# Three-pole miniature circuit breaker, 2 A

**Who and why**
- Panel builders and electricians need a resettable switch that protects a small three-phase circuit in a distribution board.
- It opens all three phases on overload or short circuit, and also works as a hand switch.

**Ratings (EN 60898)**
- 400 V, 50 Hz, 2 A, curve C, 15 kA, 4 kV impulse
- Calibrated in 30 °C air: holds 2.26 A, trips within an hour at 2.9 A, trips at once somewhere between 10 and 20 A
- Loss up to 3 W per pole
- At least 4 mm between open contacts

**Use**
- A fault in one phase opens all three, even if the handle is held on.
- The front shows the true contact position.
- Handle force up to 30 N; it must survive a 50 N push anywhere along its width.
- A 12 mm test finger touches nothing live (IP20).

**Fit**
- Rail EN 60715 TH35; hangs without tools, comes off with one common tool and at most 20 N
- 18 mm per pole, 54 mm in all
- Front passes a 46 mm high cover cut-out
- At most 100 mm high, 80 mm in front of the rail's face with the handle anywhere, and 5.5 mm behind that face
- At most 600 g

**Connections, top and bottom**
- Copper wire of 0.75 to 35 mm², or comb busbar pins 4 × 1.5 mm at 17.8 mm pitch
- Size 2 screwdriver, up to 3.5 N m
- A wire must not be able to miss the clamp unnoticed.

**Volume and maker**
- 300,000 a year
- The maker moulds plastics, stamps strip and assembles small switchgear.
- The line lays parts from above into work lying flat, and each pole must be adjustable after it is closed.
- Strip tools work one thickness per piece.

---

Depth is measured from the rail's front face, height from the lower end of the case, width from the middle of a pole.

**1. Three flat poles, not one box**
A single case with two partitions saves walls, but its parts would have to go down narrow slots from the front. The line needs an open, flat workpiece. So each pole is a base and a cover that meet at the middle, and three poles are riveted together. Walls of 1.3 mm leave 15.4 mm inside each 18 mm pole. Clamps sit at top and bottom, the mechanism behind the handle, and the arc chamber at the lower rear.

**2. A handle that cannot hold the contacts shut**
A handle fixed to the contact lever is simpler, but a held handle would then defeat the trip. Instead a 1.5 mm wire link pushes a pawl on the rocker, and the pawl rests on a latch. When the latch moves, the link loses its support.
- The 3.5 mm crank stops more than 20° past dead centre, so spring load keeps the handle on.
- The contacts stand 5.9 mm apart when off. The rocker turns 21° and would carry the arm about 2 mm past the fixed tip; this loads the contact spring and allows for wear.
- Contact force is 10.5 N of spring × 6.5 mm / 15.7 mm = 4.4 N.
- A green flag and a red rim on the rocker pass behind a window, so they show the rocker and not the handle.

**3. Making 2 A hot enough to measure**
Current sent straight through the 31.5 × 5 × 0.6 mm bimetal meets about 0.012 Ω, which gives 0.05 W at 2 A. That is too little. A heater of nine turns of 1.1 mm nichrome has 162 mm of wire: 1.1 µΩm × 0.162 m / 0.95 mm² = 0.19 Ω, or 0.75 W. Mica sleeving insulates it from the strip up to its last run, which is welded on.

The strip's free end lifts a slide, which drags the latch. The travel to release is 0.65 mm play at the fork, 0.45 mm at the latch post and 0.9 mm to free the pawl: about 2.0 mm. A set screw bends the upper terminal's narrow neck and so sets where the strip starts. It is reached through the closed case.

**4. A magnet that trips between 10 and 20 A**
The bimetal is too slow for a short circuit. A 72-turn coil pulls a 6 mm plunger across a 3.5 mm gap. The spring's 1.2 N preload needs about 940 ampere-turns, or 13 A; leakage and friction raise this, so I aim for 15 A. The striker frees the latch after about 1.45 mm. In the rest of its stroke the latch post knocks the contact arm open, ahead of the opening spring.

**5. One release, three latches**
A common bar through all latches would make one bimetal drag three of them. The strip gives only about 3 N per millimetre of deflection. So each release moves its own latch. The falling rocker then turns a coupler that knocks out the neighbour's latch, using the force of the opening spring. The coupler has 1 mm of lost motion. The price is that the poles open one after another.

**6. Putting out the arc inside 18 mm**
A plain gap leaves one arc with a low voltage. The fixed contact's horn and a steel runner lead the arc into 11 steel plates, 0.8 mm thick with 1.3 mm gaps. These make 12 short arcs; at about 28 V each they need 336 V, against a phase peak of 327 V. Polyamide liners give off gas beside the arc, and a duct leads the gas out at the bottom rear. A screen wall parts the stack from the lower terminal.

**7. One clamp from 0.75 to 35 mm²**
A screw that presses on the wire itself would cut thin strands. Here an M5 screw turns in place against a copper plate and draws a steel cage forward, which squeezes the wire on the plate's other side.
- The cage opens 8.0 mm. A stranded 35 mm² wire is about 7.7 mm across at 75% fill.
- The mouth is 8.1 × 8.4 mm and also takes the comb pins.
- A shutter rides on the cage and closes the mouth behind it, so a wire cannot slip in there.
- A second recess behind each mouth is blind.

**8. Rail and handle**
Every pole has a fixed hook for the upper lip. A catch in each pole would need three tools at once, so the middle pole alone has one; 600 g is only 6 N. Its spring gives 3.5 N at rest and 6.2 N at the full 2.4 mm travel. A bar joins the three handles by barbed tongues.

**Making**
- *Injection moulding:* shells, handles and bar in PA6-GF30 V0; catch, grips, shutters, liners and plugs in PA6 V0; levers, flag, slide, striker and bobbin in PBT-GF30 V0. At this volume the moulds pay. They ask for 0.6° draft on walls over 3 mm and even walls.
- *Progressive dies:* copper terminals 1.2 mm, contact carrier 1 mm, steel yoke 1 mm, runner 0.8 mm, cage 2 mm. Each keeps one thickness, with 1 mm inside bend radius.
- *Blanking:* contact arm, bimetal, splitter plates, fibre stack sides and polycarbonate panes.
- *Cold heading:* terminal screws, plunger and fixed core.
- *Other:* wound coils and heaters, sintered silver tin oxide tips, stainless springs and links, brass tube rivets.

**Bought**
- Pivot pins ISO 2338 2 × 14, half-knurled 1.5 mm pins, M3 × 6 set screws, M3 nuts, mica sleeving and 0.5 mm² PTFE-insulated flex.

**Assembly**
1. Build the splitter stack, magnet group, thermal group and rocker group. Braze the current joints.
2. Lay the base flat. Add liner, pins, slide, nut, pane and, in two poles, the coupler.
3. Add the four groups and weld the flex between heater and contact arm. Then add handle spring, handle and link; the rail catch goes in the middle pole. Add shutters and grips.
4. Close the cover. Wind the upper clamp shut, which moves its shutter off the calibration hole. Fit the set screw, calibrate, lacquer and plug it.
5. Stack the poles, flare six rivets through all shells and press on the bar. Wind the lower clamps shut too, and put the leaflet in the box.

**Check against the brief**
- *Width 54 mm, height 90 mm, nose 45 mm:* met; the limits are 54, 100 and 46 mm.
- *Depth:* met; 73.4 of 80 mm with the handle halfway, 5.4 of 5.5 mm behind the rail's face.
- *Mass:* met; the drawn parts weigh about 330 g, and 477 g is declared, of 600 g allowed.
- *Open gap 4 mm:* met, 5.9 mm.
- *Loss 3 W per pole:* met by calculation; heater 0.75 W and coil 0.44 W, with little more in the joints.
- *2.26 and 2.9 A:* to be tested. I estimate 1.6 and 2.5 mm of strip movement. With the strip's own give the release needs about 2.3 mm, which calibration must hold in every pole. A badly cooled middle pole may move 0.45 mm more. That makes 1.6 + 0.45 = 2.05 mm at 2.26 A. With only 0.4 mm of play at the fork the latch would let go at just that point, so the pole could trip where it must hold. The 0.65 mm of play puts the release midway between 2.05 and 2.5 mm; whether some 0.2 mm each way is enough is to be tested.
- *10 to 20 A:* to be tested; calculated above.
- *15 kA and 4 kV:* to be tested. The arc voltage margin is thin.
- *All poles open, handle held:* met by the linkage. A falling rocker's 21° is 3.4 mm of travel at the coupler's finger, and the next latch is free after 1.8 mm of it, lost motion included; the opening spring still gives about 4.5 N there, where each latch needs about 1 N. The opening sequence is to be timed.
- *True contact position:* the flag follows the rocker; a contact welded shut is to be tested.
- *Handle 30 N:* met by calculation. The links push 16 N each, so 3 × 16 × 3.5 / 12.8 = 13 N, plus about 1 N for the return springs.
- *50 N push:* to be tested. At the bar's overhanging end the outer tongue sees about 90 MPa, close to the strength of moist PA6-GF30. The sharp step at its root raises that further, so the 1.6 mm tongue must first be made thicker, and its slot in the bar wider.
- *Wire sizes and comb:* comb pins and rigid wire fit, a stranded 35 mm² wire with about 0.3 mm to spare. A flexible 35 mm² wire is laid more loosely and may not enter, so for flexible wire the full range is missed. A larger clamp would need a new cage and case, so I ask the buyer: may flexible wire stop at 25 mm²? Pull-out is to be tested.
- *Screwdriver and 3.5 N m:* the screw has a size 2 cross; its strength is to be tested. The torque gives about 3,500 N, and a thin wire in the middle puts 850 MPa or more of bending in the cage's rear wall. The cage's soft DC01 steel yields far below that, so the full torque on a thin wire is missed until the cage is made stronger. It must be folded from a hardenable steel and heat-treated; the grade has to be worked out and tried, both in the bends, whose 1 mm radius is tight for 2 mm of such steel, and at full torque. Hardening adds a step.
- *Wire missing the clamp:* met by the shutter.
- *Rail:* hangs without tools, because the lower lip pushes the bevelled catch aside. It comes off with one screwdriver; 6.2 N of spring force against a limit of 20 N, friction to be tested. There is no release by bare hand.
- *IP20:* to be tested; it can be met only with conductors fitted, as EN 60898 has the finger tried, or the clamps wound shut. In an empty mouth with the clamp open, the cage lies 3.5 mm down, where a fingertip may reach it. The breaker therefore leaves the works with every clamp wound shut, and the leaflet in its box tells the electrician to wind shut any that stays empty before the power is on. The live screw heads lie 2.8 mm down in 7.4 mm holes; whether the finger's tip stops short of them is still to be tried.
- *Service:* the case is riveted, so a faulty unit is replaced whole.

The model below still has the soft cage and the thin tongue. Both hold up the breaker's release, as does the buyer's answer on flexible wire.

design.py (build123d, millimetres) builds the pieces and their assembly, and ends with product, the parts list, where each made piece names the folder of its shop programs. Its other words: bodies: what moves as one, the first standing still; joins: how the copies of a body hold; joints: a tree, each at 0 in the pose drawn; after: joints that move first; order: each copy with the way it comes from, and how far; show: about six seconds of the product at work; stands: false if it is held, hung or bolted down; mounted: what a wall, door or bench holds; yearly: how many are made in a year; spec: the ratings, loads, sizes and flows of such a product; tools: tool points with their payload. Part 1 of 2:

FILE: design.py
"""Three-pole miniature circuit breaker, 400 V, 2 A, curve C, 15 kA, shown switched off.

A pole is drawn lying on its side: X is the depth in front of the rail, Y the height,
and Z runs across the pole, from the base (-) over the seam (0) to the cover (+).
"""
from contextlib import contextmanager
from functools import cache
from math import acos, degrees

from build123d import *


# Case
POLES, MODULE, HEIGHT = 3, 18, 90
BACK, SHOULDER, NOSE_STEP, FRONT = -5.4, 44, 57, 64
NOSE_LOW, FACE_LOW = 22.5, 23
LABEL_LOW = 42.5  # from here up, the base's front wall spans the whole pole
RAIL_LOW, RAIL_HIGH, RAIL_SLOT = 27.3, 62.7, 1.3  # EN 60715 hat rail TH35
WALL, DRAFT, PLAY = 1.3, 0.6, 0.1
SIDE = MODULE / 2
FLOOR = SIDE - WALL
CHEEK_R, CHEEK_Z, INNER_CHEEK_R, LOCK_ANGLE = 9.5, 5.8, 8, 29
WINDOW_AT, WINDOW = (46.3, -1.7), (2.5, 4.8)
PANE_X, PANE_T, PANE_W, PANE_Z = 62.5, 0.5, 5, (-6.7, 7.5)
RIVETS = {(4.5, 10.5): 5.5, (4.5, 79.5): 5.5, (40.5, 15.7): 5, (40.5, 74.3): 5, (51.2, 26.5): 6, (59, 57.3): 6.2}  # place: well
PORTS = {(10.6, 56.6): 9, (5.5, 16.2): 5}  # wells for the fixings of accessories
DIMPLES, NOSE_R = {(59, 44.5): 2, (59, 51): 2}, 0.8
RIVET_D, RIVET_WALL, WELL = 2.2, 0.3, 1.2
LAP = 4.5  # the base reaches this far into the cover round the rivets, before the rail and under the nose
SCREEN_Z = 6.1  # and this far between splitter stack and lower terminal
GRIP_X, GRIP_Y, TONGUE_X, MOUTH_X, MOUTH_W = 37.5, 87.6, 30, (15.4, 23.5), 8.4
WING_X = (24.5, 36)  # the grip's wings
SHUTTER_X, SHUTTER_Y, SHUTTER_T, SHUTTER_Z = (5.1, 15.1), 86.2, 1, 6.1
CATCH_TRAVEL, CATCH_T, CATCH_Z, CATCH_NOTCH, CATCH_SEAT, CATCH_EYE = 2.4, 2.8, 7.6, (7, 22.4), 10.4, 11.6

# Handle
HANDLE_AT, DRUM_R, DRUM_W = Vector(60.5, 33), 6.5, 8.4
SWING, LEVER_T, TONGUE_T, BAR_R = 90, 3.3, 1.6, 12.8

# Mechanism; places on the rocker count from its pivot
PIVOT, PIVOT_D, PIVOT_L, PIN_D, PIN_Z, BOSS_D = Vector(46, 49), 2, 14, 1.5, -4.2, 4.4
PIVOT_Z, END_PLAY = -7.4, 0.4  # the holes take a pin that is 0.5 over its length (ISO 2338)
ROCKER_LOW, ROCKER_TOP, LATCH_LOW, LATCH_TOP = -5, -2, 1, 4  # the contact arm swings between these layers
RUNNING, CRUSH, RIB_D = 0.15, 0.2, 0.6
CRANK = Vector(3.5, 0).rotate(Axis.Z, 85)  # the handle stands 21 degrees past dead centre when on
ARM_AT, PAWL_AT, LINK_AT, HEEL_Y = Vector(-5.5, 3), Vector(10.5, 0), Vector(8.5, -3.5), 0
TRIP_POST, LATCH_REST, FLAG_AT, FLAG_PEG = Vector(-10.8, 0), Vector(0, -5.5), Vector(14.1, 0).rotate(Axis.Z, -11), 1.6
COUPLER_R, COUPLER_ANGLE, COUPLER_D, LOST_MOTION = 9.3, -70, 2.4, 1
OPEN_SEAT, CONTACT_SEAT = Vector(6.5, 3, -3.5), Vector(-4.3, 9.5)
RIM_R, FLAG_R, RED, GREEN = 15.2, 16.2, (-37, -21), (-19, -3)
STRUT, STRUT_ANGLE, BITE = 7.4, -45, 0.6  # the latch's strut, and how far it stands under the pawl
LINK_D, LINK_R, LINK_LEG = 1.5, 1.8, 4.8
CRANK_AT = HANDLE_AT + CRANK.rotate(Axis.Z, -SWING / 2)
LINK = PIVOT + LINK_AT - CRANK_AT

# Coil springs: wire, outside, active coils, free and fitted length
SPRINGS = {"opening": (0.55, 4.4, 11, 19, 14.15), "contact": (0.5, 3.5, 6, 9.3, 7),
           "core": (0.3, 3.4, 8, 12, 8), "catch": (0.4, 2.8, 14, 15, CATCH_NOTCH[1] - CATCH_SEAT)}
# Return springs: wire, turns, pitch (negative for a left hand), degrees of preload
RETURNS = {"handle": (0.35, 5, 0.5, 50), "latch": (0.3, 5, -0.4, 40)}
RETURN_R, RETURN_LEG = 2.5, 5

# Terminal screws; the head as radius and height
SCREW_Y, SCREW_TIP, SCREW_L, THREAD, PITCH = 81.7, 24.6, 13.4, 5, 0.8
HEAD = [(4.1, SCREW_L), (4.1, 16), (3.5, 16.1), (2.9, 16.4), (1.6, 16.6)]
CROSS = [Vector(p).rotate(Axis.Z, a) for a in range(0, 360, 90) for p in [(2.4, -0.6), (2.4, 0.6), (1.2, 0.6), (0.6, 1.2)]]
CROSS_DEPTH, SLOT_W, SLOT_DEPTH = 2.1, 0.8, 1.4

# Bent strips: centre line, thickness, width
BEND_R, PLATE_X, SHELF_Y, LEG_Y = 1, SCREW_TIP - 0.6, 74.2, 15.6
STRIPS = {
    "cage": ([(25.7, 3.7), (25.7, -5.8), (14.4, -5.8), (14.4, 5.8), (27.72, 5.8), (27.72, -5)], 2, 9),
    "upper": ([(PLATE_X, SHUTTER_Y), (PLATE_X, SHELF_Y), (17.2, SHELF_Y), (12.6, 69.6), (4, 69.6)], 1.2, 8),
    "lower": ([(PLATE_X, HEIGHT - SHUTTER_Y), (PLATE_X, LEG_Y), (37, LEG_Y)], 1.2, 8),
    "yoke": ([(40.4, 41.5), (28, 41.5), (28, 23.5), (40.4, 23.5)], 1, 12),
    "carrier": ([(33, 42.5), (21, 42.5), (21, 38.5), (26.5, 36.5)], 1, 6),
    "runner": ([(4, 68), (11, 68), (18, 61), (18, 53), (3, 41.8), (3, 20)], 0.8, 8)}
CAGE_LAP, CAGE_TRAVEL, LUG_L, LUG_Z, TIP_AT = (24.7, 28.72), 8, 6, 6.25, (24.6, 43)
CAGE_NOTCH, NOTCH_DEPTH = (17, 19), 1.4
NECK_X, NECK_W, SHELF_SLOT = 18.3, 4, 1.04  # with its draft, the slot is 0.08 tight on the strip's edges

# Thermal release
BIMETAL_AT, BIMETAL_L, BIMETAL_T, BIMETAL_W, SLEEVE_T, SET_SCREW_X = Vector(4, 68.7), 31.5, 0.6, 5, 0.2, 10.2
HEATER_X, HEATER_WIRE, HEATER_TURNS, HEATER_PITCH, HEATER_RUN = 16.3, 1.1, 9, 1.5, 5.2
BRAID_AT, BRAID_L = (HEATER_X, BIMETAL_AT.Y - BIMETAL_T / 2 - SLEEVE_T - HEATER_WIRE), 21.5
SLIDE_FORK, SLIDE_END, SLIDE_TRAVEL, NUT_Y, SET_SCREW_Y = (67.6, 69.65), 70.8, 3.2, 73.3, 76.2
NECK_PRELOAD = 1.5  # degrees by which the calibration screw has bent the upper terminal's neck

# Magnetic release; profiles as radius and height
COIL_AT, COIL_D, COIL_L, COIL_WIRE, COIL_TURNS, BOBBIN_D, STROKE = Vector(36, 24), 14.2, 13.7, 0.71, 72, 8.2, 3.5
COIL_Z, FLANGE_T, BOBBIN_L = 1.9, 0.9, 17
FORKS = (4.3, BOBBIN_D + PLAY)  # the upper one is 0.1 tight on the fixed core's neck
PLUNGER = [(0, 0), (2.7, 0), (3, 0.3), (3, 8.5), (0.75, 8.5), (0.75, 5.3), (0, 5.3)]
STRIKER = [(0, 3), (1.7, 3), (1.7, 3.8), (1.2, 3.8), (1.08, 15.3), (0, 15.3)]
CORE = [(1.3, 5.3), (1.9, 5.3), (1.9, 0), (2.9, 0), (3.1, 0.3), (3.2, 6.5), (2.2, 6.5)]
CORE_HEAD = [(2.2, 7.6), (2.7, 7.6), (2.7, 8.4), (1.3, 8.4)]

# Arc chamber
PLATES, PLATE_PITCH, PLATE_T, TAB_W = 11, 2.1, 0.8, 5
STACK_AT, STACK_W, STACK_H, SIDE_T = Vector(15.4, 27.25), 12.6, 15.5, 0.8
LINER_PEGS, LINER_Z, LINER_T = [(11, 41), (23, 49)], 4.1, 1.5


@contextmanager
def layer(start, end, mode=Mode.ADD, plane=Plane.XY, drafted=True):
    """Extrudes the sketch of its block from start to end. Moulded walls over 3 mm get draft."""
    with BuildSketch(plane.offset(start), mode=Mode.PRIVATE) as sketch:
        yield
    solids = [Solid.extrude(face, plane.z_dir * (end - start)) for face in sketch.sketch.faces()]
    if drafted and abs(end - start) > 3:
        lean = DRAFT if end > start else -DRAFT
        solids = [s.draft(s.faces().filter_by(plane, reverse=True), plane.offset(start), lean) for s in solids]
    add(solids, mode=mode)


def cut(start, end, **how):
    return layer(start, end, Mode.SUBTRACT, **how)


def outline(*points, mode=Mode.ADD):
    face = Face(Wire.make_polygon(points))
    add(face if face.normal_at().Z > 0 else -face, mode=mode)


def rects(*boxes, mode=Mode.ADD):
    for x0, y0, x1, y1 in boxes:
        outline((x0, y0), (x1, y0), (x1, y1), (x0, y1), mode=mode)


def both_ends(*boxes):
    """Rectangles at the upper terminal, and the same at the lower one."""
    rects(*boxes, *[(x0, HEIGHT - y1, x1, HEIGHT - y0) for x0, y0, x1, y1 in boxes])


def discs(d, *places, mode=Mode.ADD):
    with Locations(*(places or [(0, 0)])):
        Circle(d / 2, mode=mode)


def ribbed(d, *places):
    """Pegs for holes of size d, each with three crush ribs."""
    discs(d - PLAY, *places)
    with Locations(*(places or [(0, 0)])), PolarLocations((d + CRUSH - RIB_D) / 2, 3):
        Circle(RIB_D / 2)


def sector(inner, outer, start, end):
    arcs = [Edge.make_circle(r, start_angle=start, end_angle=end) for r in (outer, inner)]
    add(Face(Wire([*arcs, *(Edge.make_line(arcs[0] @ u, arcs[1] @ u) for u in (0, 1))])))


def turned(profile):
    with BuildPart() as part:
        with BuildSketch(Plane.XZ):
            outline(*profile)
        revolve(axis=Axis.Z)
    return part.part


def wire(d, *curves):
    path = Wire([edge for curve in curves for edge in curve.edges()])
    with BuildPart() as part:
        with BuildSketch(Plane(path @ 0, z_dir=path % 0)):
            Circle(d / 2)
        sweep(path=path)
    return part.part


def strip_section(line, t, play=0):
    with BuildSketch(mode=Mode.PRIVATE) as section:
        with BuildLine():
            FilletPolyline(line, radius=BEND_R + t / 2)
        trace(line_width=t + 2 * play)
    return section.sketch


def strip(line, t, width):
    section = strip_section(line, t)
    with BuildPart() as part:
        extrude(section, width / 2, both=True)
    return part.part


# ---------------------------------------------------------------- case

def label_wall(play=0, beyond=0):
    top = HEIGHT - FACE_LOW
    rects((FRONT - WALL - play, LABEL_LOW - play, FRONT + beyond, top + beyond),
          (NOSE_STEP - play, top - WALL - play, FRONT, top + beyond))


def pane_room(play, mode=Mode.ADD):
    y, half = WINDOW_AT[0], PANE_W / 2 + play
    rects((PANE_X - play, y - half, PANE_X + PANE_T + play, y + half), mode=mode)


@cache
def shell_outside(s):
    """The outer form of a shell: s is -1 for the base, 1 for the cover."""
    lower_front = [(GRIP_X, 0), (GRIP_X, HEIGHT - GRIP_Y), (SHOULDER, HEIGHT - GRIP_Y), (SHOULDER, 18.2), (43, 19),
                   (43, NOSE_LOW), (NOSE_STEP, NOSE_LOW), (NOSE_STEP, FACE_LOW), (FRONT, FACE_LOW)]
    with BuildPart() as part:
        with layer(0, s * SIDE):
            outline((BACK, 0), *lower_front, *[(x, HEIGHT - y) for x, y in lower_front[::-1]], (-1.5, HEIGHT), (-4.5, 71),
                    (-4.5, 64), (-3.2, RAIL_HIGH), (0, RAIL_HIGH), (0, RAIL_LOW), (-2.5, RAIL_LOW), (BACK, 23.5))
            discs(2 * CHEEK_R, HANDLE_AT)
        chamfer(part.faces().sort_by(Axis.Z, reverse=s > 0)[0].edges(), 0.25)
        with layer(0, s * 5):  # fixed hook behind the rail's upper lip
            outline((-RAIL_SLOT, 63), (-RAIL_SLOT, 61.6), (-1.8, 61), (-3, 61), (-3, 63))
        with cut(s * SIDE, s * (SIDE - 0.4)):
            for at, d in (RIVETS | PORTS | DIMPLES).items():
                discs(d, at)
        with cut(s * SIDE, s * (SIDE - WELL)):
            discs(4.2, *RIVETS, *PORTS)
            if s < 0:
                discs(2.6, (61.6, 64.6))
            with Locations(HANDLE_AT), PolarLocations(CHEEK_R, 2, -LOCK_ANGLE, 4 * LOCK_ANGLE):  # notches for a handle lock
                Rectangle(2.8, 3)
        if s > 0:
            with cut(SIDE, 0):
                label_wall(PLAY, 1)
                pane_room(PLAY, Mode.SUBTRACT)  # a tab shuts the pane's rebate
    return part.part


def shell(s):
    """What base and cover share."""
    floor, runner_seat = s * FLOOR, strip_section(*STRIPS["runner"][:2], PLAY)
    outside = shell_outside(s)
    with BuildPart() as part:
        add(outside)
        with cut(0, s * CHEEK_Z):  # the cheek steps down toward the handle
            rects((FRONT, FACE_LOW, 71, 43))
        with layer(s * CHEEK_Z, s * (DRUM_W / 2 + 0.2)):
            discs(2 * INNER_CHEEK_R, HANDLE_AT)
            with Locations(HANDLE_AT), PolarLocations(INNER_CHEEK_R, 2, -LOCK_ANGLE, 4 * LOCK_ANGLE):
                Rectangle(0.8, 1.5, mode=Mode.SUBTRACT)
        with cut(0, floor):
            lower = [(3.8, WALL), (3.8, 3.6), (41.7, 3.6), (41.7, 23.8), (56, 23.8), (56, 24.3), (FRONT - WALL, 24.3)]
            outline((WALL, WALL), *lower, *[(x, HEIGHT - y) for x, y in lower[::-1]], (-0.4, HEIGHT - WALL),
                    (-3.2, 71), (-3.2, 64.5), (WALL, 64.5))
            discs(12.6, HANDLE_AT)
        with layer(floor, 0):  # terminal pockets, stops on both sides of the screws' heads, vent baffle and rivet tubes
            both_ends((12, 75.8, 13.2, 86.6), (3.8, 85, 13, 86.6), (12.5, 75.8, 40, 77),
                      (36.85, 76.8, SCREW_TIP + SCREW_L - 0.05, 86.6), (40.7, 76.8, 42, 78.8), (40.7, 84.6, 42, 86.6))
            rects((7, 9.9, 9.6, 11.1), (0.5, 8.5, 3, 12.2), (0.5, 14.7, 4.5, 18.7), (6.1, 80, 7.4, 85.5))
            discs(6.1, *RIVETS, *PORTS)
        with layer(floor, s * 7):  # beds of the cages
            both_ends((12.5, 81.1, 37.5, 82.3))
        with layer(floor, SCREEN_Z):  # screens the lower terminal from the arc's gas, and cradles the bobbin
            outline((19.3, 14), (23, 17.7), (27.5, 17.7), (30.6, 20.8), (30.6, 22.9), (31.8, 22.9), (31.8, 20.2),
                    (28, 16.4), (23.5, 16.4), (21.1, 14))
        with layer(floor, s * 6.15):  # bed of the splitter stack
            rects((14, 18.2, 21, 19.4), (7, 35.1, 23, 36.3), (0.5, 26, 3.3, 27.2))
        with layer(floor, s * 6.1):  # bed of the yoke
            rects((27.5, 22, 28.8, 32), (28, 22, 32, 24), (27, 41.1, 41.4, 42.1))
        with layer(floor, s * 3.2):  # seats of yoke, runner and terminal plates
            rects((26.2, 38, 27.4, 43.3), (26.2, 42.1, 30.5, 43.3), (40.5, 41.2, 41.7, 43.3), (39.5, 42.1, 41.7, 43.3),
                  (0.5, 35.1, 4.4, 38), (0.5, 18, 3.3, 19.9), (28.5, 14, 29.7, LEG_Y - 0.7))
        with layer(floor, s * 1.5):  # grips the upper terminal, so that a pull on the cable can't tilt the bimetal
            rects((NECK_X, 72.2, 25.9, SHELF_Y - SHELF_SLOT / 2), (SCREW_TIP, 72.2, 25.9, 76),
                  *[(x, SHELF_Y + SHELF_SLOT / 2, x + 1.4, 76) for x in (NECK_X, 21)])
        with layer(floor, s * (LINER_Z + LINER_T)):  # stepped pegs for the liner
            discs(3.2, *LINER_PEGS)
        with layer(s * (LINER_Z + LINER_T), s * LINER_Z):
            ribbed(2, *LINER_PEGS)
        with layer(floor, ROCKER_LOW - PLAY if s < 0 else LATCH_TOP + RUNNING):  # bosses of the pivot pins
            discs(BOSS_D, PIVOT)
        with layer(floor, s * (DRUM_W / 2 + RUNNING)):
            discs(4, HANDLE_AT)
        with cut(PIVOT_Z - END_PLAY, PIVOT_Z + PIVOT_L + END_PLAY, drafted=False):
            discs(PIVOT_D + 0.05, HANDLE_AT, PIVOT)
        with cut(0, s * 4.1):  # slots for runner and terminal plates
            add(runner_seat)
            both_ends((PLATE_X - 0.7, 75, PLATE_X + 0.7, 78))
        with cut(0, s * (DRUM_W / 2 + 0.2)):  # the slot's ends stop the handle
            discs(2 * DRUM_R + 0.6, HANDLE_AT)
        with cut(0, s * MOUTH_W / 2):  # mouths for 35 mm2 wire (EN 60999) or comb pins, recesses in the shoulders
            both_ends((MOUTH_X[0], 86, WING_X[0], 91), (MOUTH_X[0], 88, TONGUE_X, 91), (42.9, 67.6, 45, 73.4))
            both_ends((8.2, 87, 13.7, 91))  # the rear mouths are blind, without a second clamp
        with cut(0, s * 5.2):  # shallow field round the mouths
            both_ends((7, 89.7, 30.5, 91))
        with cut(0, s * (SHUTTER_Z + RUNNING)):  # channels of the shutters, pockets of the grips' wings
            end = CAGE_NOTCH[1] + CAGE_TRAVEL + 0.2
            both_ends((SHUTTER_X[0] - 0.2, SHUTTER_Y - RUNNING, end, SHUTTER_Y + SHUTTER_T + 0.25),
                      (WING_X[0] - RUNNING, 87, end, 88.85), (WING_X[0], GRIP_Y, WING_X[1] + RUNNING, 88.85))
        with cut(0, s * 2.9):
            both_ends((29, GRIP_Y, 38, 91))
        with cut(0, s * CATCH_Z):  # channel of the rail catch
            rects((-4.3, -1, 0.15 - RAIL_SLOT, 28))
        with cut(0, s * CATCH_EYE / 2):  # the vent's outlet, and a screwdriver's way to the catch beside the cable
            outline((-2, -1), (7, -1), (3.6, 2.4), (3.6, 5), (-2, 5))
        for start, d in (36, THREAD + 0.4), (40, 7.4):
            with cut(start, 45, plane=Plane.YZ, drafted=False):
                discs(d, (SCREW_Y, 0), (HEIGHT - SCREW_Y, 0))
        with cut(42.8, 45, plane=Plane.YZ):  # notch for a terminal seal
            with Locations((SCREW_Y if s < 0 else HEIGHT - SCREW_Y, s * SIDE)):
                SlotOverall(4, 2.4, rotation=90)
        with cut(0, s * 0.4):  # nick in the seam under each grip
            both_ends((43, 87, 45, 88))
    return part.part


def nut_pocket(s):
    # Holds the calibration nut behind the upper terminal
    with layer(s * FLOOR, 0):
        rects((5.5, 75.8, 13, 77), (6.1, 72.1, 13.5, NUT_Y - PLAY), (6.1, 72.1, 7.35, 76), (13.05, 72.7, 14.2, 76))
    with cut(-71, -SHUTTER_Y, plane=Plane.XZ, drafted=False):
        discs(3.4, (SET_SCREW_X, 0))
    with layer(s * FLOOR, s * 3.3):
        rects((SET_SCREW_X - 0.6, 73, SET_SCREW_X + 0.6, 76))


@cache
def make_end_base():
    blank = shell(-1)
    with BuildPart() as part:
        add(blank)
        nut_pocket(-1)
        with layer(0, SIDE - 0.2):
            label_wall()
        for s in (-1, 1):  # rounds the nose's upper edge
            with cut(s * SIDE, 0):
                x, y = FRONT - NOSE_R, HEIGHT - FACE_LOW - NOSE_R
                rects((x, y, FRONT + 1, HEIGHT - FACE_LOW + 1))
                discs(2 * NOSE_R + 0.05, (x, y), mode=Mode.SUBTRACT)
        with cut(FRONT - 2, FRONT + 1, plane=Plane.YZ), Locations(WINDOW_AT):
            Rectangle(*WINDOW)
        with layer(-FLOOR, -5.2):  # foot and rebate for the pane
            rects((61.3, 42.6, 63.3, 50))
        with cut(SIDE, PANE_Z[0]):
            pane_room(2 * PLAY)
        with layer(-FLOOR, 0):  # web and pad behind the nose's corner
            rects((60, 55.3, 63.3, 59.3))
        with layer(-FLOOR, -6.6):
            rects((59.3, 62.3, 63.3, 66.3))
        with layer(-CATCH_Z, -1.6):  # the rail catch's stop, and the seat of its spring
            rects((-4.6, CATCH_NOTCH[0], -0.8, CATCH_SEAT))
        with layer(-CATCH_Z, -4.5):
            rects((-4.6, 18.8, -0.8, CATCH_NOTCH[1] - CATCH_TRAVEL), (-4.6, 13, -0.8, 14.2))
        with layer(-FLOOR, -2.5):  # the rocker's stop and the seat of its spring
            rects((51.2, 28.5, 52.8, 38.65), (49, 63.3, 50.2, 66.3), (54.8, 63.3, 56, 66.3))
        with layer(-FLOOR, -5.8):  # guides of the trip slide, peg of the handle spring
            rects((30.4, 46, 31.6, 69), (35.7, 57.5, 36.9, 69), (52, 63.3, 53, 66.3), (33, SLIDE_END + SLIDE_TRAVEL, 34.2, 76))
            discs(2, HANDLE_AT + (-4, -3.7))
        with layer(-FLOOR, 0):  # feet of the barriers between arc runner and rail, and between coil and shoulder
            rects((0.5, 20.1, 2.55, 48.1), (40.5, 17.5, 42, 25), (40.5, 23, 50.5, 25), (40.2, 21.7, 41, 22.9))
        with layer(0, LAP):  # spigots and barriers locate the cover and lengthen the creepage
            discs(4.1, *RIVETS, *PORTS)
            rects((1.45, 20.2, 2.45, 48), (40.6, 18.9, 41.6, 24.9), (40.6, 23.9, 48.3, 24.9))
        with cut(LAP, -SIDE):
            discs(RIVET_D + 0.35, *RIVETS, *PORTS)
    return part.part


@cache
def make_end_cover():
    blank = shell(1)
    with BuildPart() as part:
        add(blank)
        nut_pocket(1)
        with cut(0, 4):  # pockets for the clips of a terminal cover
            both_ends((42.5, 69.5, 44, 71.3))
        with layer(FLOOR, LATCH_TOP + 0.2), Locations(PIVOT):  # keeps the pawl and its pin in place
            sector(10.3, 11.5, 0, 18)
        with layer(FLOOR, 6.9):  # keeps the link in its holes
            rects((55, 40.5, 60, 41.7))
        with cut(0, FLOOR):  # room for the pane, and a rib that holds it
            pane_room(3 * PLAY)
        with layer(FLOOR, 4.8):
            rects((PANE_X - 1.3, 44.3, PANE_X - PLAY, 48.3))
        with cut(0, LAP + 0.2):  # sockets for the base's spigots and barrier
            discs(4.3, *RIVETS, *PORTS)
            rects((WALL, 20, 2.6, 48.2))
        with cut(0, SCREEN_Z):
            rects((19.1, 13.95, 21.5, 14.5))
        with cut(0, SIDE):
            discs(RIVET_D + 0.35, *RIVETS, *PORTS)
    return part.part


def inner_shell(end_shell, s):
    # A shell that faces another pole has a slot for the trip coupler
    with BuildPart() as part:
        add(end_shell)
        with cut(s * FLOOR, s * SIDE), Locations(PIVOT):
            SlotArc(Edge.make_circle(COUPLER_R, start_angle=COUPLER_ANGLE, end_angle=COUPLER_ANGLE + 24), COUPLER_D + 0.6)
    return part.part


def make_base():
    return inner_shell(make_end_base(), -1)


def make_cover():
    return inner_shell(make_end_cover(), 1)


def make_pane():
    # Shuts the window against arc gas and dust
    with BuildPart() as part:
        with layer(0, PANE_T):
            RectangleRounded(PANE_W, PANE_Z[1] - PANE_Z[0], 0.5)
    return part.part


def make_rivet():
    r, end = RIVET_D / 2, POLES * SIDE - WELL
    half = [(r, end), (1.8, end), (1.8, end + RIVET_WALL), (r, end + RIVET_WALL), (r - RIVET_WALL, end)]
    return turned(half + [(x, -z) for x, z in half[::-1]])


def make_grip(cored=True):
    # Caps the terminal and the seam over it; it is trapped by its wings, and doesn't work the rail catch
    with BuildPart() as part:
        with layer(0, 2.3):
            rects((GRIP_X + PLAY, -8.7, SHOULDER + 0.4, 8.7), (TONGUE_X - PLAY, -2.8, 38, 2.8))
        chamfer(part.edges().group_by(Axis.X)[-1].sort_by(Axis.Z)[1:], 0.4)
        with layer(0, 1.7):
            rects((MOUTH_X[1] + 0.2, PLAY - MOUTH_W / 2, TONGUE_X - PLAY, MOUTH_W / 2 - PLAY))
        with layer(0, 1):
            rects((WING_X[0], -SHUTTER_Z, WING_X[1], SHUTTER_Z))
        if cored:
            with cut(0, 1.2):  # hollow below, open at its ends
                rects((38.8, -9, 43.1, 9), (TONGUE_X + 1.2, -1.6, 39, 1.6))
    return part.part


def make_shutter():
    # Rides on the cage and shuts the mouth behind it, so that a wire can enter only the clamp
    rear, front = CAGE_NOTCH[0] + PLAY, CAGE_NOTCH[1] - PLAY
    with BuildPart() as part:
        with layer(0, SHUTTER_T):
            rects((SHUTTER_X[0], -SHUTTER_Z, front, SHUTTER_Z))
            rects((SHUTTER_X[1], -4.3, front, 4.3), mode=Mode.SUBTRACT)
        with layer(0, PLAY - NOTCH_DEPTH):  # lugs in the cage's notches
            rects((rear, 4.9, front, SHUTTER_Z), (rear, -SHUTTER_Z, front, -4.9))
    return part.part


def make_catch():
    # Reaches 1.8 behind the lower lip of the EN 60715 rail
    nose, half = RAIL_LOW + 1.8, CATCH_Z - RUNNING
    with BuildPart() as part:
        with layer(0, CATCH_T):
            rects((-half, 0, half, 24), (-4.5, 24, 4.5, nose))
            rects((-8, CATCH_NOTCH[0], -1.4, CATCH_NOTCH[1]), (-CATCH_EYE / 2, 1.5, CATCH_EYE / 2, 4), mode=Mode.SUBTRACT)
        with cut(-5, 5, plane=Plane.YZ, drafted=False):  # lead-in
            outline((nose, 0.6), (nose, CATCH_T), (nose - 2, CATCH_T))
    return part.part


# ---------------------------------------------------------------- mechanism

def make_handle():
    with BuildPart() as part:
        for s in (-1, 1):
            with layer(0, s * DRUM_W / 2):
                discs(2 * DRUM_R)
                rects((0, -LEVER_T / 2, 7.1, LEVER_T / 2), (7, -TONGUE_T / 2, BAR_R - 1, TONGUE_T / 2))
                with Locations((BAR_R - 2.5, 0), (BAR_R - 1.5, 0)):  # barbs that bite into the tie bar
                    Trapezoid(TONGUE_T + CRUSH, 0.8, 80, rotation=-90)
            with cut(s * DRUM_W / 2, s * 0.8):  # cored to an even wall
                SlotArc(Edge.make_circle(3.7, start_angle=140, end_angle=315), 2.8)
                discs(2.2, (3.5, 2.2))
        with layer(-DRUM_W / 2, -5.6):  # peg for the return spring
            discs(1.6, (4.95, 0))
        with cut(-5, 5, drafted=False):
            discs(PIVOT_D + RUNNING)
            discs(LINK_D + RUNNING, CRANK)
    return part.part


def make_bar():
    """Z runs from its front face toward the handles' axis."""
    length = POLES * MODULE - 2
    with BuildPart() as part:
        with layer(0, 3):
            Rectangle(length, LEVER_T + 0.1)
        chamfer(part.edges().group_by(Axis.Z)[0], 0.3)
        with layer(3, 5.6), GridLocations(MODULE, 0, POLES, 1):  # lips between the cheeks
            Rectangle(DRUM_W, LEVER_T + 0.1)
        with layer(3, BAR_R - INNER_CHEEK_R - 0.3), GridLocations(MODULE, 0, POLES, 1):  # steps that tie the lips together
            Rectangle(2 * CHEEK_Z - 0.8, LEVER_T + 0.1)
        with cut(5.6, 1, drafted=False):
            with GridLocations(MODULE, 0, POLES, 1):
                Rectangle(DRUM_W + 0.1, TONGUE_T)
            with GridLocations(MODULE, 0, POLES + 1, 1):
                Rectangle(7, TONGUE_T)
    return part.part


def make_link():
    return wire(LINK_D, FilletPolyline((0, 0, 0), (0, 0, LINK_LEG), (LINK.length, 0, LINK_LEG), (LINK.length, 0, 0), radius=LINK_R))


def make_rocker():
    # Carries pawl and contact arm; its red rim stands behind the window when the contacts are shut
    with BuildPart() as part:
        with layer(ROCKER_TOP, ROCKER_LOW):
            discs(6)
            sector(9, RIM_R, RED[0], GREEN[1])
            outline((-2, -2), (2, -2), (2, -6.5), (3.8, -6.5), (5.2, -10.4), (6.9, -10.4), (9, -6.5), (13, -0.7), (11.5, 2.2),
                    (9, OPEN_SEAT.Y), (3.9, OPEN_SEAT.Y), (3.9, 12.4), (-1, 12.4), (-8.9, 10.8), (-8.9, 8.4), (-7, 6), (-7.9, 3), (-7.2, 1.2))
            outline((5.8, 2.9), (7.2, 2.9), (7, 5), (6, 5))  # spigot of the opening spring
        with layer(ROCKER_TOP, LATCH_LOW - PLAY):
            discs(4)
            discs(3.8, PAWL_AT)
            ribbed(FLAG_PEG, FLAG_AT)
            discs(2, (-7.7, CONTACT_SEAT.Y))  # stop of the contact arm
            sector(RIM_R - 1, RIM_R, *RED)
        with layer(ROCKER_TOP, -0.85):
            discs(3.6, ARM_AT)
            discs(1.6, (5.2, -0.8))  # peg of the latch spring
        with layer(ROCKER_TOP, 2.5):  # stops of the pawl, and seat of the contact spring
            discs(3, (11.5, -5.9))
            discs(1.6, (6.65, 1.6))
            rects((1.2, 6.7, 3.9, 12.3))
            rects((0, 7.65, CONTACT_SEAT.X + SPRINGS["contact"][4], 11.35), mode=Mode.SUBTRACT)
        for end in (ROCKER_LOW, LATCH_TOP):  # drives the trip couplers as the contacts open
            with layer(ROCKER_TOP, end), Locations(Rot(Z=COUPLER_ANGLE)):
                rects((COUPLER_R - 0.7, COUPLER_D / 2, COUPLER_R + 1.7, COUPLER_D / 2 + 1.6))
        with cut(ROCKER_LOW, LATCH_LOW, drafted=False):
            discs(PIVOT_D + RUNNING)
        with cut(PIN_Z, LATCH_LOW, drafted=False):
            discs(PIN_D, ARM_AT, PAWL_AT)
    return part.part


def make_flag():
    # Pressed on the rocker's peg; its face hangs over the rim, which keeps it from turning
    with BuildPart() as part:
        with layer(ROCKER_TOP, LATCH_LOW - PLAY):
            sector(12.5, FLAG_R, *GREEN)
            discs(FLAG_PEG, FLAG_AT, mode=Mode.SUBTRACT)
        for start, end in (ROCKER_TOP, -4.8), (LATCH_LOW - PLAY, 2.5):
            with layer(start, end):
                sector(RIM_R + 0.05, FLAG_R, *GREEN)
    return part.part


def make_latch():
    face = -COUPLER_D / 2 - LOST_MOTION
    with BuildPart() as part:
        with layer(LATCH_LOW, LATCH_TOP):
            discs(4.6)
            discs(2.6, TRIP_POST)
            outline((0, 2), ARM_AT, TRIP_POST + (0, 1), TRIP_POST + (0, -1), (-1.5, -2), (-1.5, -5), (1.5, -5), (1.5, 0))
            with Locations(Rot(Z=STRUT_ANGLE)):
                rects((0, -1.4, STRUT - 2 * RUNNING, BITE))
        for end in (LATCH_TOP, ROCKER_LOW + 0.2):  # its boss rests against the rocker; its tail is met by the trip couplers
            with layer(LATCH_LOW, end):
                discs(4, LATCH_REST)
                with Locations(Rot(Z=COUPLER_ANGLE)):
                    outline((6, face), (COUPLER_R + 0.6, face), (COUPLER_R + 0.6, face - 1.1), (5.5, face - 1.6))
        with layer(LATCH_LOW, -7.3):  # met by striker and trip slide
            discs(2.6, TRIP_POST)
        with cut(ROCKER_LOW, LATCH_TOP, drafted=False):
            discs(PIVOT_D + RUNNING)
            discs(1.5, LATCH_REST)
    return part.part


def make_pawl():
    # The latch presses on its slanted end and so pushes it home through the play of the link
    with BuildPart() as part:
        with layer(0, LATCH_TOP - LATCH_LOW):
            discs(3.8)
            discs(3.4, LINK_AT - PAWL_AT)
            with Locations(Rot(Z=STRUT_ANGLE)):
                outline((-1, 0), (0, -5), (0, -STRUT), (0.5, -0.3 - STRUT), (1.4, -0.1 - STRUT), (2.5, -4.5), (1.7, 0))
            discs(PIN_D + RUNNING, mode=Mode.SUBTRACT)
            discs(LINK_D + RUNNING, LINK_AT - PAWL_AT, mode=Mode.SUBTRACT)
    return part.part


def make_coupler():
    # Turns freely on the base's boss and covers its slot. In each of two poles a finger stands between rocker and latch:
    # a release moves only its own latch, and the rocker that falls knocks out the neighbour's
    low, top, tip = RUNNING - FLOOR, ROCKER_LOW - RUNNING, LATCH_LOW - MODULE
    with BuildPart() as part:
        with layer(low, top):
            discs(7.4)
            sector(3, COUPLER_R + 2, -33, 33)
            discs(BOSS_D + RUNNING, mode=Mode.SUBTRACT)
        for start, end in (top, ROCKER_TOP), (low, tip):
            with layer(start, end):
                discs(COUPLER_D, (COUPLER_R, 0))
        chamfer(part.edges().sort_by(Axis.Z)[0], 0.5)
    return part.part


def make_pivot():  # ISO 2338
    with BuildPart() as part:
        Cylinder(PIVOT_D / 2, PIVOT_L, align=(Align.CENTER, Align.CENTER, Align.MIN))
        chamfer(part.edges().filter_by(GeomType.CIRCLE), 0.2)
    return part.part


def make_pin(length):
    with BuildPart() as part:
        with layer(0, length / 2, drafted=False):
            ribbed(PIN_D)
        with layer(0, length, drafted=False):
            discs(PIN_D)
    return part.part


def make_spring(name):
    d, outer, _, _, length = SPRINGS[name]
    with BuildPart() as part:
        with layer(0, length, drafted=False):
            discs(outer)
            discs(outer - 2 * d, mode=Mode.SUBTRACT)
    return part.part


def return_path(name):
    _, turns, pitch, _ = RETURNS[name]
    coil = Helix(abs(pitch), turns * abs(pitch), RETURN_R, lefthand=pitch < 0)
    return [Line(coil @ 0 - (coil % 0) * RETURN_LEG, coil @ 0), coil, Line(coil @ 1, coil @ 1 + (coil % 1) * RETURN_LEG)]


def make_return_spring(name):
    return wire(RETURNS[name][0], *return_path(name))


# ---------------------------------------------------------------- current path

def make_screw():
    top = HEAD[-1][1]
    blank = turned([(0, 0), (1.9, 0), (THREAD / 2, 0.6), (THREAD / 2, SCREW_L), *HEAD, (0, top)])
    with BuildPart() as part:
        add(blank)
        with cut(top, top - CROSS_DEPTH):
            outline(*CROSS)
        with cut(top, top - SLOT_DEPTH):
            Rectangle(9, SLOT_W)
    return part.part


def make_cage():
    # Folded from one strip; the thread runs through both layers of the lap
    blank, rim = strip(*STRIPS["cage"]), STRIPS["cage"][2] / 2
    with BuildPart() as part:
        add(blank)
        with cut(SCREW_TIP, SHOULDER, plane=Plane.YZ, drafted=False):
            discs(THREAD)
        with cut(rim, rim - NOTCH_DEPTH):  # notches that carry the shutter
            rects((CAGE_NOTCH[0], -SIDE, CAGE_NOTCH[1], SIDE))
    return part.part


def make_upper_terminal():
    # Made so that the pole trips late; the calibration screw bends its neck and tilts the bimetal toward tripping
    blank = strip(*STRIPS["upper"])
    with BuildPart() as part:
        add(blank)
        for s in (-1, 1):
            with cut(s * NECK_W / 2, s * SIDE, drafted=False):
                rects((0, 0, NECK_X, HEIGHT))
    return part.part


def make_lower_terminal():
    line, t, width = STRIPS["lower"]
    blank, (x, y) = strip(line, t, width), line[-1]
    with BuildPart() as part:
        add(blank)
        with layer(width / 2, LUG_Z):  # lug for the coil's end
            rects((x - LUG_L, y - t / 2, x, y + t / 2))
    return part.part


def make_carrier():
    # Holds the fixed contact and runs on as the arc horn
    return strip(*STRIPS["carrier"])


def make_runner():
    return strip(*STRIPS["runner"])


def make_yoke():
    blank = strip(*STRIPS["yoke"])
    with BuildPart() as part:
        add(blank)
        for (x, y), width in zip(STRIPS["yoke"][0][::3], FORKS):  # forks for core and bobbin
            with cut(-y - 1, -y + 1, plane=Plane.XZ), Locations((x, 0)):
                SlotCenterToCenter(2 * (x - COIL_AT.X), width)
    return part.part


def make_tip():
    with BuildPart() as part:
        with layer(0, 1):
            RectangleRounded(4, 4, 0.5)
    return part.part


def make_arm():
    # Opens 5.9. Once the latch is out, the striker drives its post on against the heel and knocks the contact open
    with BuildPart() as part:
        with layer(-0.75, 0.75):
            outline((2.4, -2.4), (2.4, 2), (1.2, 3.5), (1.2, 5.75), (3, 5.75), (3, 7.25), (1.2, 7.25), (1.2, 8.6), (-1.2, 8.6),
                    (-1.2, 4.4), (-8, 4.4), (-15, 2.6), (-19.5, 3.5), (-19.5, 1), (-17, -2.1), (-15, -2.1), (-12.5, HEEL_Y),
                    (-3.1, HEEL_Y), (-1.4, -2.4))
            corners = vertices()
            fillet([v for v in corners if v.Y < 1.8], 1.5)
            fillet([v for v in vertices() if v.Y > 1.9 and v in corners], 0.5)
            discs(1.65, mode=Mode.SUBTRACT)
    return part.part


def make_bimetal():
    # Its tip rises about 1.6 at 2.26 A and 2.5 at 2.9 A; the latch lets go at 2.0, or 2.3 with the strip's give
    with BuildPart() as part:
        with layer(-BIMETAL_T / 2, BIMETAL_T / 2), Locations((BIMETAL_L / 2, 0)):
            RectangleRounded(BIMETAL_L, BIMETAL_W, 0.4)
    return part.part


def make_sleeve():
    # Insulates the heater from the bimetal
    with BuildPart() as part:
        with layer(-1, HEATER_TURNS * HEATER_PITCH - 0.6, drafted=False):
            RectangleRounded(BIMETAL_T + 2 * SLEEVE_T, BIMETAL_W + 2 * SLEEVE_T, SLEEVE_T)
            Rectangle(BIMETAL_T, BIMETAL_W, mode=Mode.SUBTRACT)
    return part.part


def heater_runs():
    """The middles of the heater's straight runs; the last lies on the bare bimetal and is welded to it."""
    bare, last = (BIMETAL_T + HEATER_WIRE) / 2, 2 * HEATER_TURNS
    return [Vector(-(-1) ** k * (bare + SLEEVE_T * (k < last)), 0, k * HEATER_PITCH / 2) for k in range(last + 1)]


def make_heater():
    # 0.19 ohm, 0.75 W at 2 A; thick enough to carry a fault until the arc reaches the runner
    runs, path = heater_runs(), []
    for k, (here, after) in enumerate(zip(runs, runs[1:] + [None])):
        way = Vector(0, (-1) ** k)
        half = way * (HEATER_RUN / 2)
        path += [Line(here - half, here + half)] + ([TangentArc(here + half, after + half, tangent=way)] if after else [])
    return wire(HEATER_WIRE, *path)


def make_trip_slide():
    # Its fork follows the bimetal; its window drags the latch one way only
    with BuildPart() as part:
        with layer(0, -2.3):
            rects((31.7, 42.1, 38.7, 54.5), (31.7, 54, 35.6, SLIDE_END))
            rects((33.1, 43.4, 37.5, 53.2), mode=Mode.SUBTRACT)
        with layer(0, 6.5):
            rects((32.5, 66.5, 35.6, SLIDE_END))
        with cut(6.5, 2.65):
            rects((32, SLIDE_FORK[0], 36, SLIDE_FORK[1]))
    return part.part


def make_set_screw():
    return turned([(0, -6), (1.15, -6), (1.5, -5.65), (1.5, 0), (0.8, 0), (0.8, -2), (0, -2)])


def make_plug():
    # Pressed into the calibration screw once that is set; it shuts the hole in the case
    with BuildPart() as part:
        with layer(0, SHUTTER_Y - SET_SCREW_Y - 0.5):
            discs(3.2)
        with layer(0, -1.8):
            ribbed(1.6)
    return part.part


def make_nut():  # ISO 4032
    with BuildPart() as part:
        with layer(0, 2.4):
            RegularPolygon(2.75, 6, major_radius=False)
            discs(3, mode=Mode.SUBTRACT)
    return part.part


def make_bobbin():
    r, flange, low, top = BOBBIN_D / 2, COIL_D / 2 + 0.2, COIL_Z - FLANGE_T, COIL_Z + COIL_L
    spool = turned([(0, -2.5), (r - 0.05, -2.5), (r, low), (flange - 0.05, low), (flange, COIL_Z), (r, COIL_Z), (r, top), (flange - 0.05, top),
                    (flange, top + FLANGE_T), (5.5, top + FLANGE_T), (5, BOBBIN_L), (3.3, BOBBIN_L), (3.1, -1.5), (0, -1.5)])
    with BuildPart() as part:
        add(spool)
        with layer(low, 0):  # feet on the yoke's fork
            rects((-3, 3.6, 3, 5.6), (-3, -5.6, 3, -3.6))
        with cut(low, COIL_Z):  # notch for the wire's end
            rects((-0.6, -8, 0.6, -6))
    return part.part


def make_coil():
    lug, last = LEG_Y - COIL_AT.Y, COIL_Z + COIL_L - 0.8
    to_terminal = wire(COIL_WIRE, FilletPolyline((0, -6.6, COIL_Z + 1), (0, -6.6, lug), (-5, -6.6, lug), radius=1.2))
    to_yoke = wire(COIL_WIRE, FilletPolyline((0, -6.35, last), (-8, -6.35, last), (-8, -6.35, last - 5), radius=1.2))
    with BuildPart() as part:
        with layer(COIL_Z, COIL_Z + COIL_L, drafted=False):
            discs(COIL_D)
            discs(BOBBIN_D, mode=Mode.SUBTRACT)
        add([to_terminal, to_yoke])
    return part.part


def make_plunger():
    return turned(PLUNGER)


def make_core():
    # Its neck is pressed sideways into the yoke's fork
    return turned(CORE + CORE_HEAD)


def make_striker():
    # Its spigot is pressed into the plunger up to the collar, which seats the core spring
    pin = turned(STRIKER)
    with BuildPart() as part:
        add(pin)
        with layer(3, 0):
            ribbed(PIN_D)
    return part.part


def make_splitter(staked=True):
    half, top, out = STACK_W / 2, STACK_H / 2, STACK_W / 2 + SIDE_T
    with BuildPart() as part:
        with layer(-PLATE_T / 2, PLATE_T / 2):
            outline((-half, -top), (half, -top), (half, top), (4, top), (0.6, 0.5), (-0.6, 0.5), (-4, top), (-half, top))
            fillet(vertices(), 0.5)
            Rectangle(2 * (out + (0.4 if staked else 0.45)), TAB_W)
            if staked:
                with GridLocations(2 * out + 0.4, 0, 2, 1):
                    Rectangle(0.4, TAB_W + 0.7)
    return part.part


def make_stack_side():
    with BuildPart() as part:
        with layer(-SIDE_T / 2, SIDE_T / 2):
            RectangleRounded(24, STACK_H, 0.5)
            with GridLocations(PLATE_PITCH, 0, PLATES, 1):
                Rectangle(PLATE_T + 0.05, TAB_W + 0.05, mode=Mode.SUBTRACT)
    return part.part


def make_liner():
    # Gives off gas beside the arc
    with BuildPart() as part:
        with layer(-LINER_T / 2, LINER_T / 2):
            outline((4.5, 36.6), (25.8, 36.6), (25.8, 44), (29.5, 44), (29.5, 54), (16, 54), (4.5, 46))
            discs(2, *LINER_PEGS, mode=Mode.SUBTRACT)
    return part.part


# ---------------------------------------------------------------- assembly

POLE = [Plane(((n - (POLES - 1) / 2) * -MODULE, 0, 0), (0, -1, 0), (-1, 0, 0)).location for n in range(POLES)]  # right to left
MIDDLE = POLE[POLES // 2]
UP, FORWARD = Rot(X=-90), Plane.YZ.location  # turn a piece's Z to the pole's Y or X
ENDS = [Location(), Pos(0, HEIGHT) * Rot(X=180)]
MAGNET = Pos(COIL_AT) * UP
LEVER = Pos(HANDLE_AT) * Rot(Z=-SWING / 2)
HEATER = Pos(HEATER_X, BIMETAL_AT.Y) * FORWARD
SEATS = {"opening": Pos(PIVOT + OPEN_SEAT) * UP, "contact": Pos(PIVOT + CONTACT_SEAT) * FORWARD,
         "core": MAGNET * Pos(Z=7.8), "catch": Pos(-RAIL_SLOT - CATCH_T / 2, CATCH_SEAT, -3) * UP,
         "handle": Pos(HANDLE_AT) * Pos(Z=-7.3) * Rot(Z=-90), "latch": Pos(PIVOT) * Pos(Z=-1.65) * Rot(Z=-57.7)}


def each(piece, *places):
    """Copies of a piece at these places in every pole."""
    return [pole * place * piece for pole in POLE for place in places or [Location()]]

if __name__ == "__main__":
    base, cover, rivet, coupler = make_base(), make_cover(), make_rivet(), make_coupler()
    assembly = Compound(children=[
        POLE[0] * make_end_base(),  # End base-1
        *[pole * base for pole in POLE[1:]],  # Base
        *[pole * cover for pole in POLE[:-1]],  # Cover
        POLE[-1] * make_end_cover(),  # End cover-1
        *[MIDDLE * Pos(at) * rivet for at in RIVETS],  # Rivet
        *each(make_grip(), *[end * Pos(Y=GRIP_Y + PLAY) * UP for end in ENDS]),  # Grip
        *each(make_shutter(), *[end * Pos(Y=SHUTTER_Y) * UP for end in ENDS]),  # Shutter
        *each(make_pane(), Pos(PANE_X, WINDOW_AT[0], sum(PANE_Z) / 2) * FORWARD),  # Pane
        MIDDLE * Pos(-RAIL_SLOT, 0) * Rot(Y=-90) * make_catch(),  # Rail catch-1
        MIDDLE * SEATS["catch"] * make_spring("catch"),  # Catch spring-1
        *each(make_handle(), LEVER),  # Handle
        MIDDLE * LEVER * Pos(BAR_R, 0) * Rot(Y=-90) * make_bar(),  # Tie bar-1
        *each(make_return_spring("handle"), SEATS["handle"]),  # Handle spring
        *each(make_pivot(), *[Pos(at) * Pos(Z=PIVOT_Z) for at in (HANDLE_AT, PIVOT)]),  # Pivot pin
        *each(make_link(), Plane(CRANK_AT + (0, 0, 1.2), LINK).location),  # Link
        *each(make_rocker(), Pos(PIVOT)),  # Rocker
        *each(make_flag(), Pos(PIVOT)),  # Flag
        *each(make_spring("opening"), SEATS["opening"]),  # Opening spring
        *each(make_pin(8), Pos(PIVOT + PAWL_AT) * Pos(Z=PIN_Z)),  # Pawl pin
        *each(make_pawl(), Pos(PIVOT + PAWL_AT) * Pos(Z=LATCH_LOW)),  # Pawl
        *each(make_latch(), Pos(PIVOT)),  # Latch
        *each(make_return_spring("latch"), SEATS["latch"]),  # Latch spring
        *[pole * Pos(PIVOT) * Rot(Z=COUPLER_ANGLE) * coupler for pole in POLE[1:]],  # Trip coupler
        *each(make_pin(5), Pos(PIVOT + ARM_AT) * Pos(Z=PIN_Z)),  # Arm pin
        *each(make_arm(), Pos(PIVOT + ARM_AT)),  # Contact arm
        *each(make_spring("contact"), SEATS["contact"]),  # Contact spring
        *each(make_screw(), *[Pos(SCREW_TIP, y) * FORWARD * Rot(Z=20) for y in (SCREW_Y, HEIGHT - SCREW_Y)]),  # Terminal screw
        *each(make_cage(), *[end * Pos(Y=SCREW_Y) * UP for end in ENDS]),  # Cage
        *each(make_upper_terminal()),  # Upper terminal
        *each(make_lower_terminal()),  # Lower terminal
        *each(make_bimetal(), Pos(BIMETAL_AT) * UP),  # Bimetal
        *each(make_sleeve(), HEATER),  # Heater sleeve
        *each(make_heater(), HEATER),  # Heater
        *each(make_trip_slide(), Pos(Z=-5.3)),  # Trip slide
        *each(make_set_screw(), Pos(SET_SCREW_X, SET_SCREW_Y) * UP),  # Calibration screw
        *each(make_plug(), Pos(SET_SCREW_X, SET_SCREW_Y) * UP),  # Calibration plug
        *each(make_nut(), Pos(SET_SCREW_X, NUT_Y) * UP * Rot(Z=90)),  # Calibration nut
        *each(make_runner()),  # Arc runner
        *each(make_yoke()),  # Yoke
        *each(make_carrier()),  # Contact carrier
        *each(make_tip(), Pos(TIP_AT) * UP),  # Contact tip
        *each(make_bobbin(), MAGNET),  # Bobbin
        *each(make_coil(), MAGNET),  # Coil
        *each(make_plunger(), MAGNET * Pos(Z=-1.5)),  # Plunger
        *each(make_striker(), MAGNET * Pos(Z=4)),  # Striker
        *each(make_spring("core"), SEATS["core"]),  # Core spring
        *each(make_core(), MAGNET * Pos(Z=7 + STROKE)),  # Fixed core
        *each(make_splitter(), *[Pos(STACK_AT) * at * Rot(Y=90) for at in GridLocations(PLATE_PITCH, 0, PLATES, 1)]),  # Splitter plate
        *each(make_stack_side(), *[Pos(STACK_AT) * Pos(Z=s * (STACK_W + SIDE_T) / 2) for s in (-1, 1)]),  # Stack side
        *each(make_liner(), *[Pos(Z=s * (LINER_Z + LINER_T / 2)) for s in (-1, 1)]),  # Liner
    ])


def tripped(handle):
    """The pawl's turn at this turn of the handle, once the latch has let go and the rocker lies at its stop."""
    reach, eye = HANDLE_AT + CRANK.rotate(Axis.Z, handle - SWING / 2) - PIVOT - PAWL_AT, LINK_AT - PAWL_AT
    spread = acos((reach.length ** 2 + eye.length ** 2 - LINK.length ** 2) / (2 * reach.length * eye.length))
    return round(eye.get_signed_angle(reach, Vector(0, 0, 1)) - degrees(spread), 1)


def made(material, finish, *names, **more):
    return {name: {"folder": name.lower().replace(" ", "_"), "material": material, "finish": finish, **more} for name in names}


def put(*copies, way=(-1, 0, 0), travel=25):
    return {"put": list(copies), "from": way, "travel": travel}
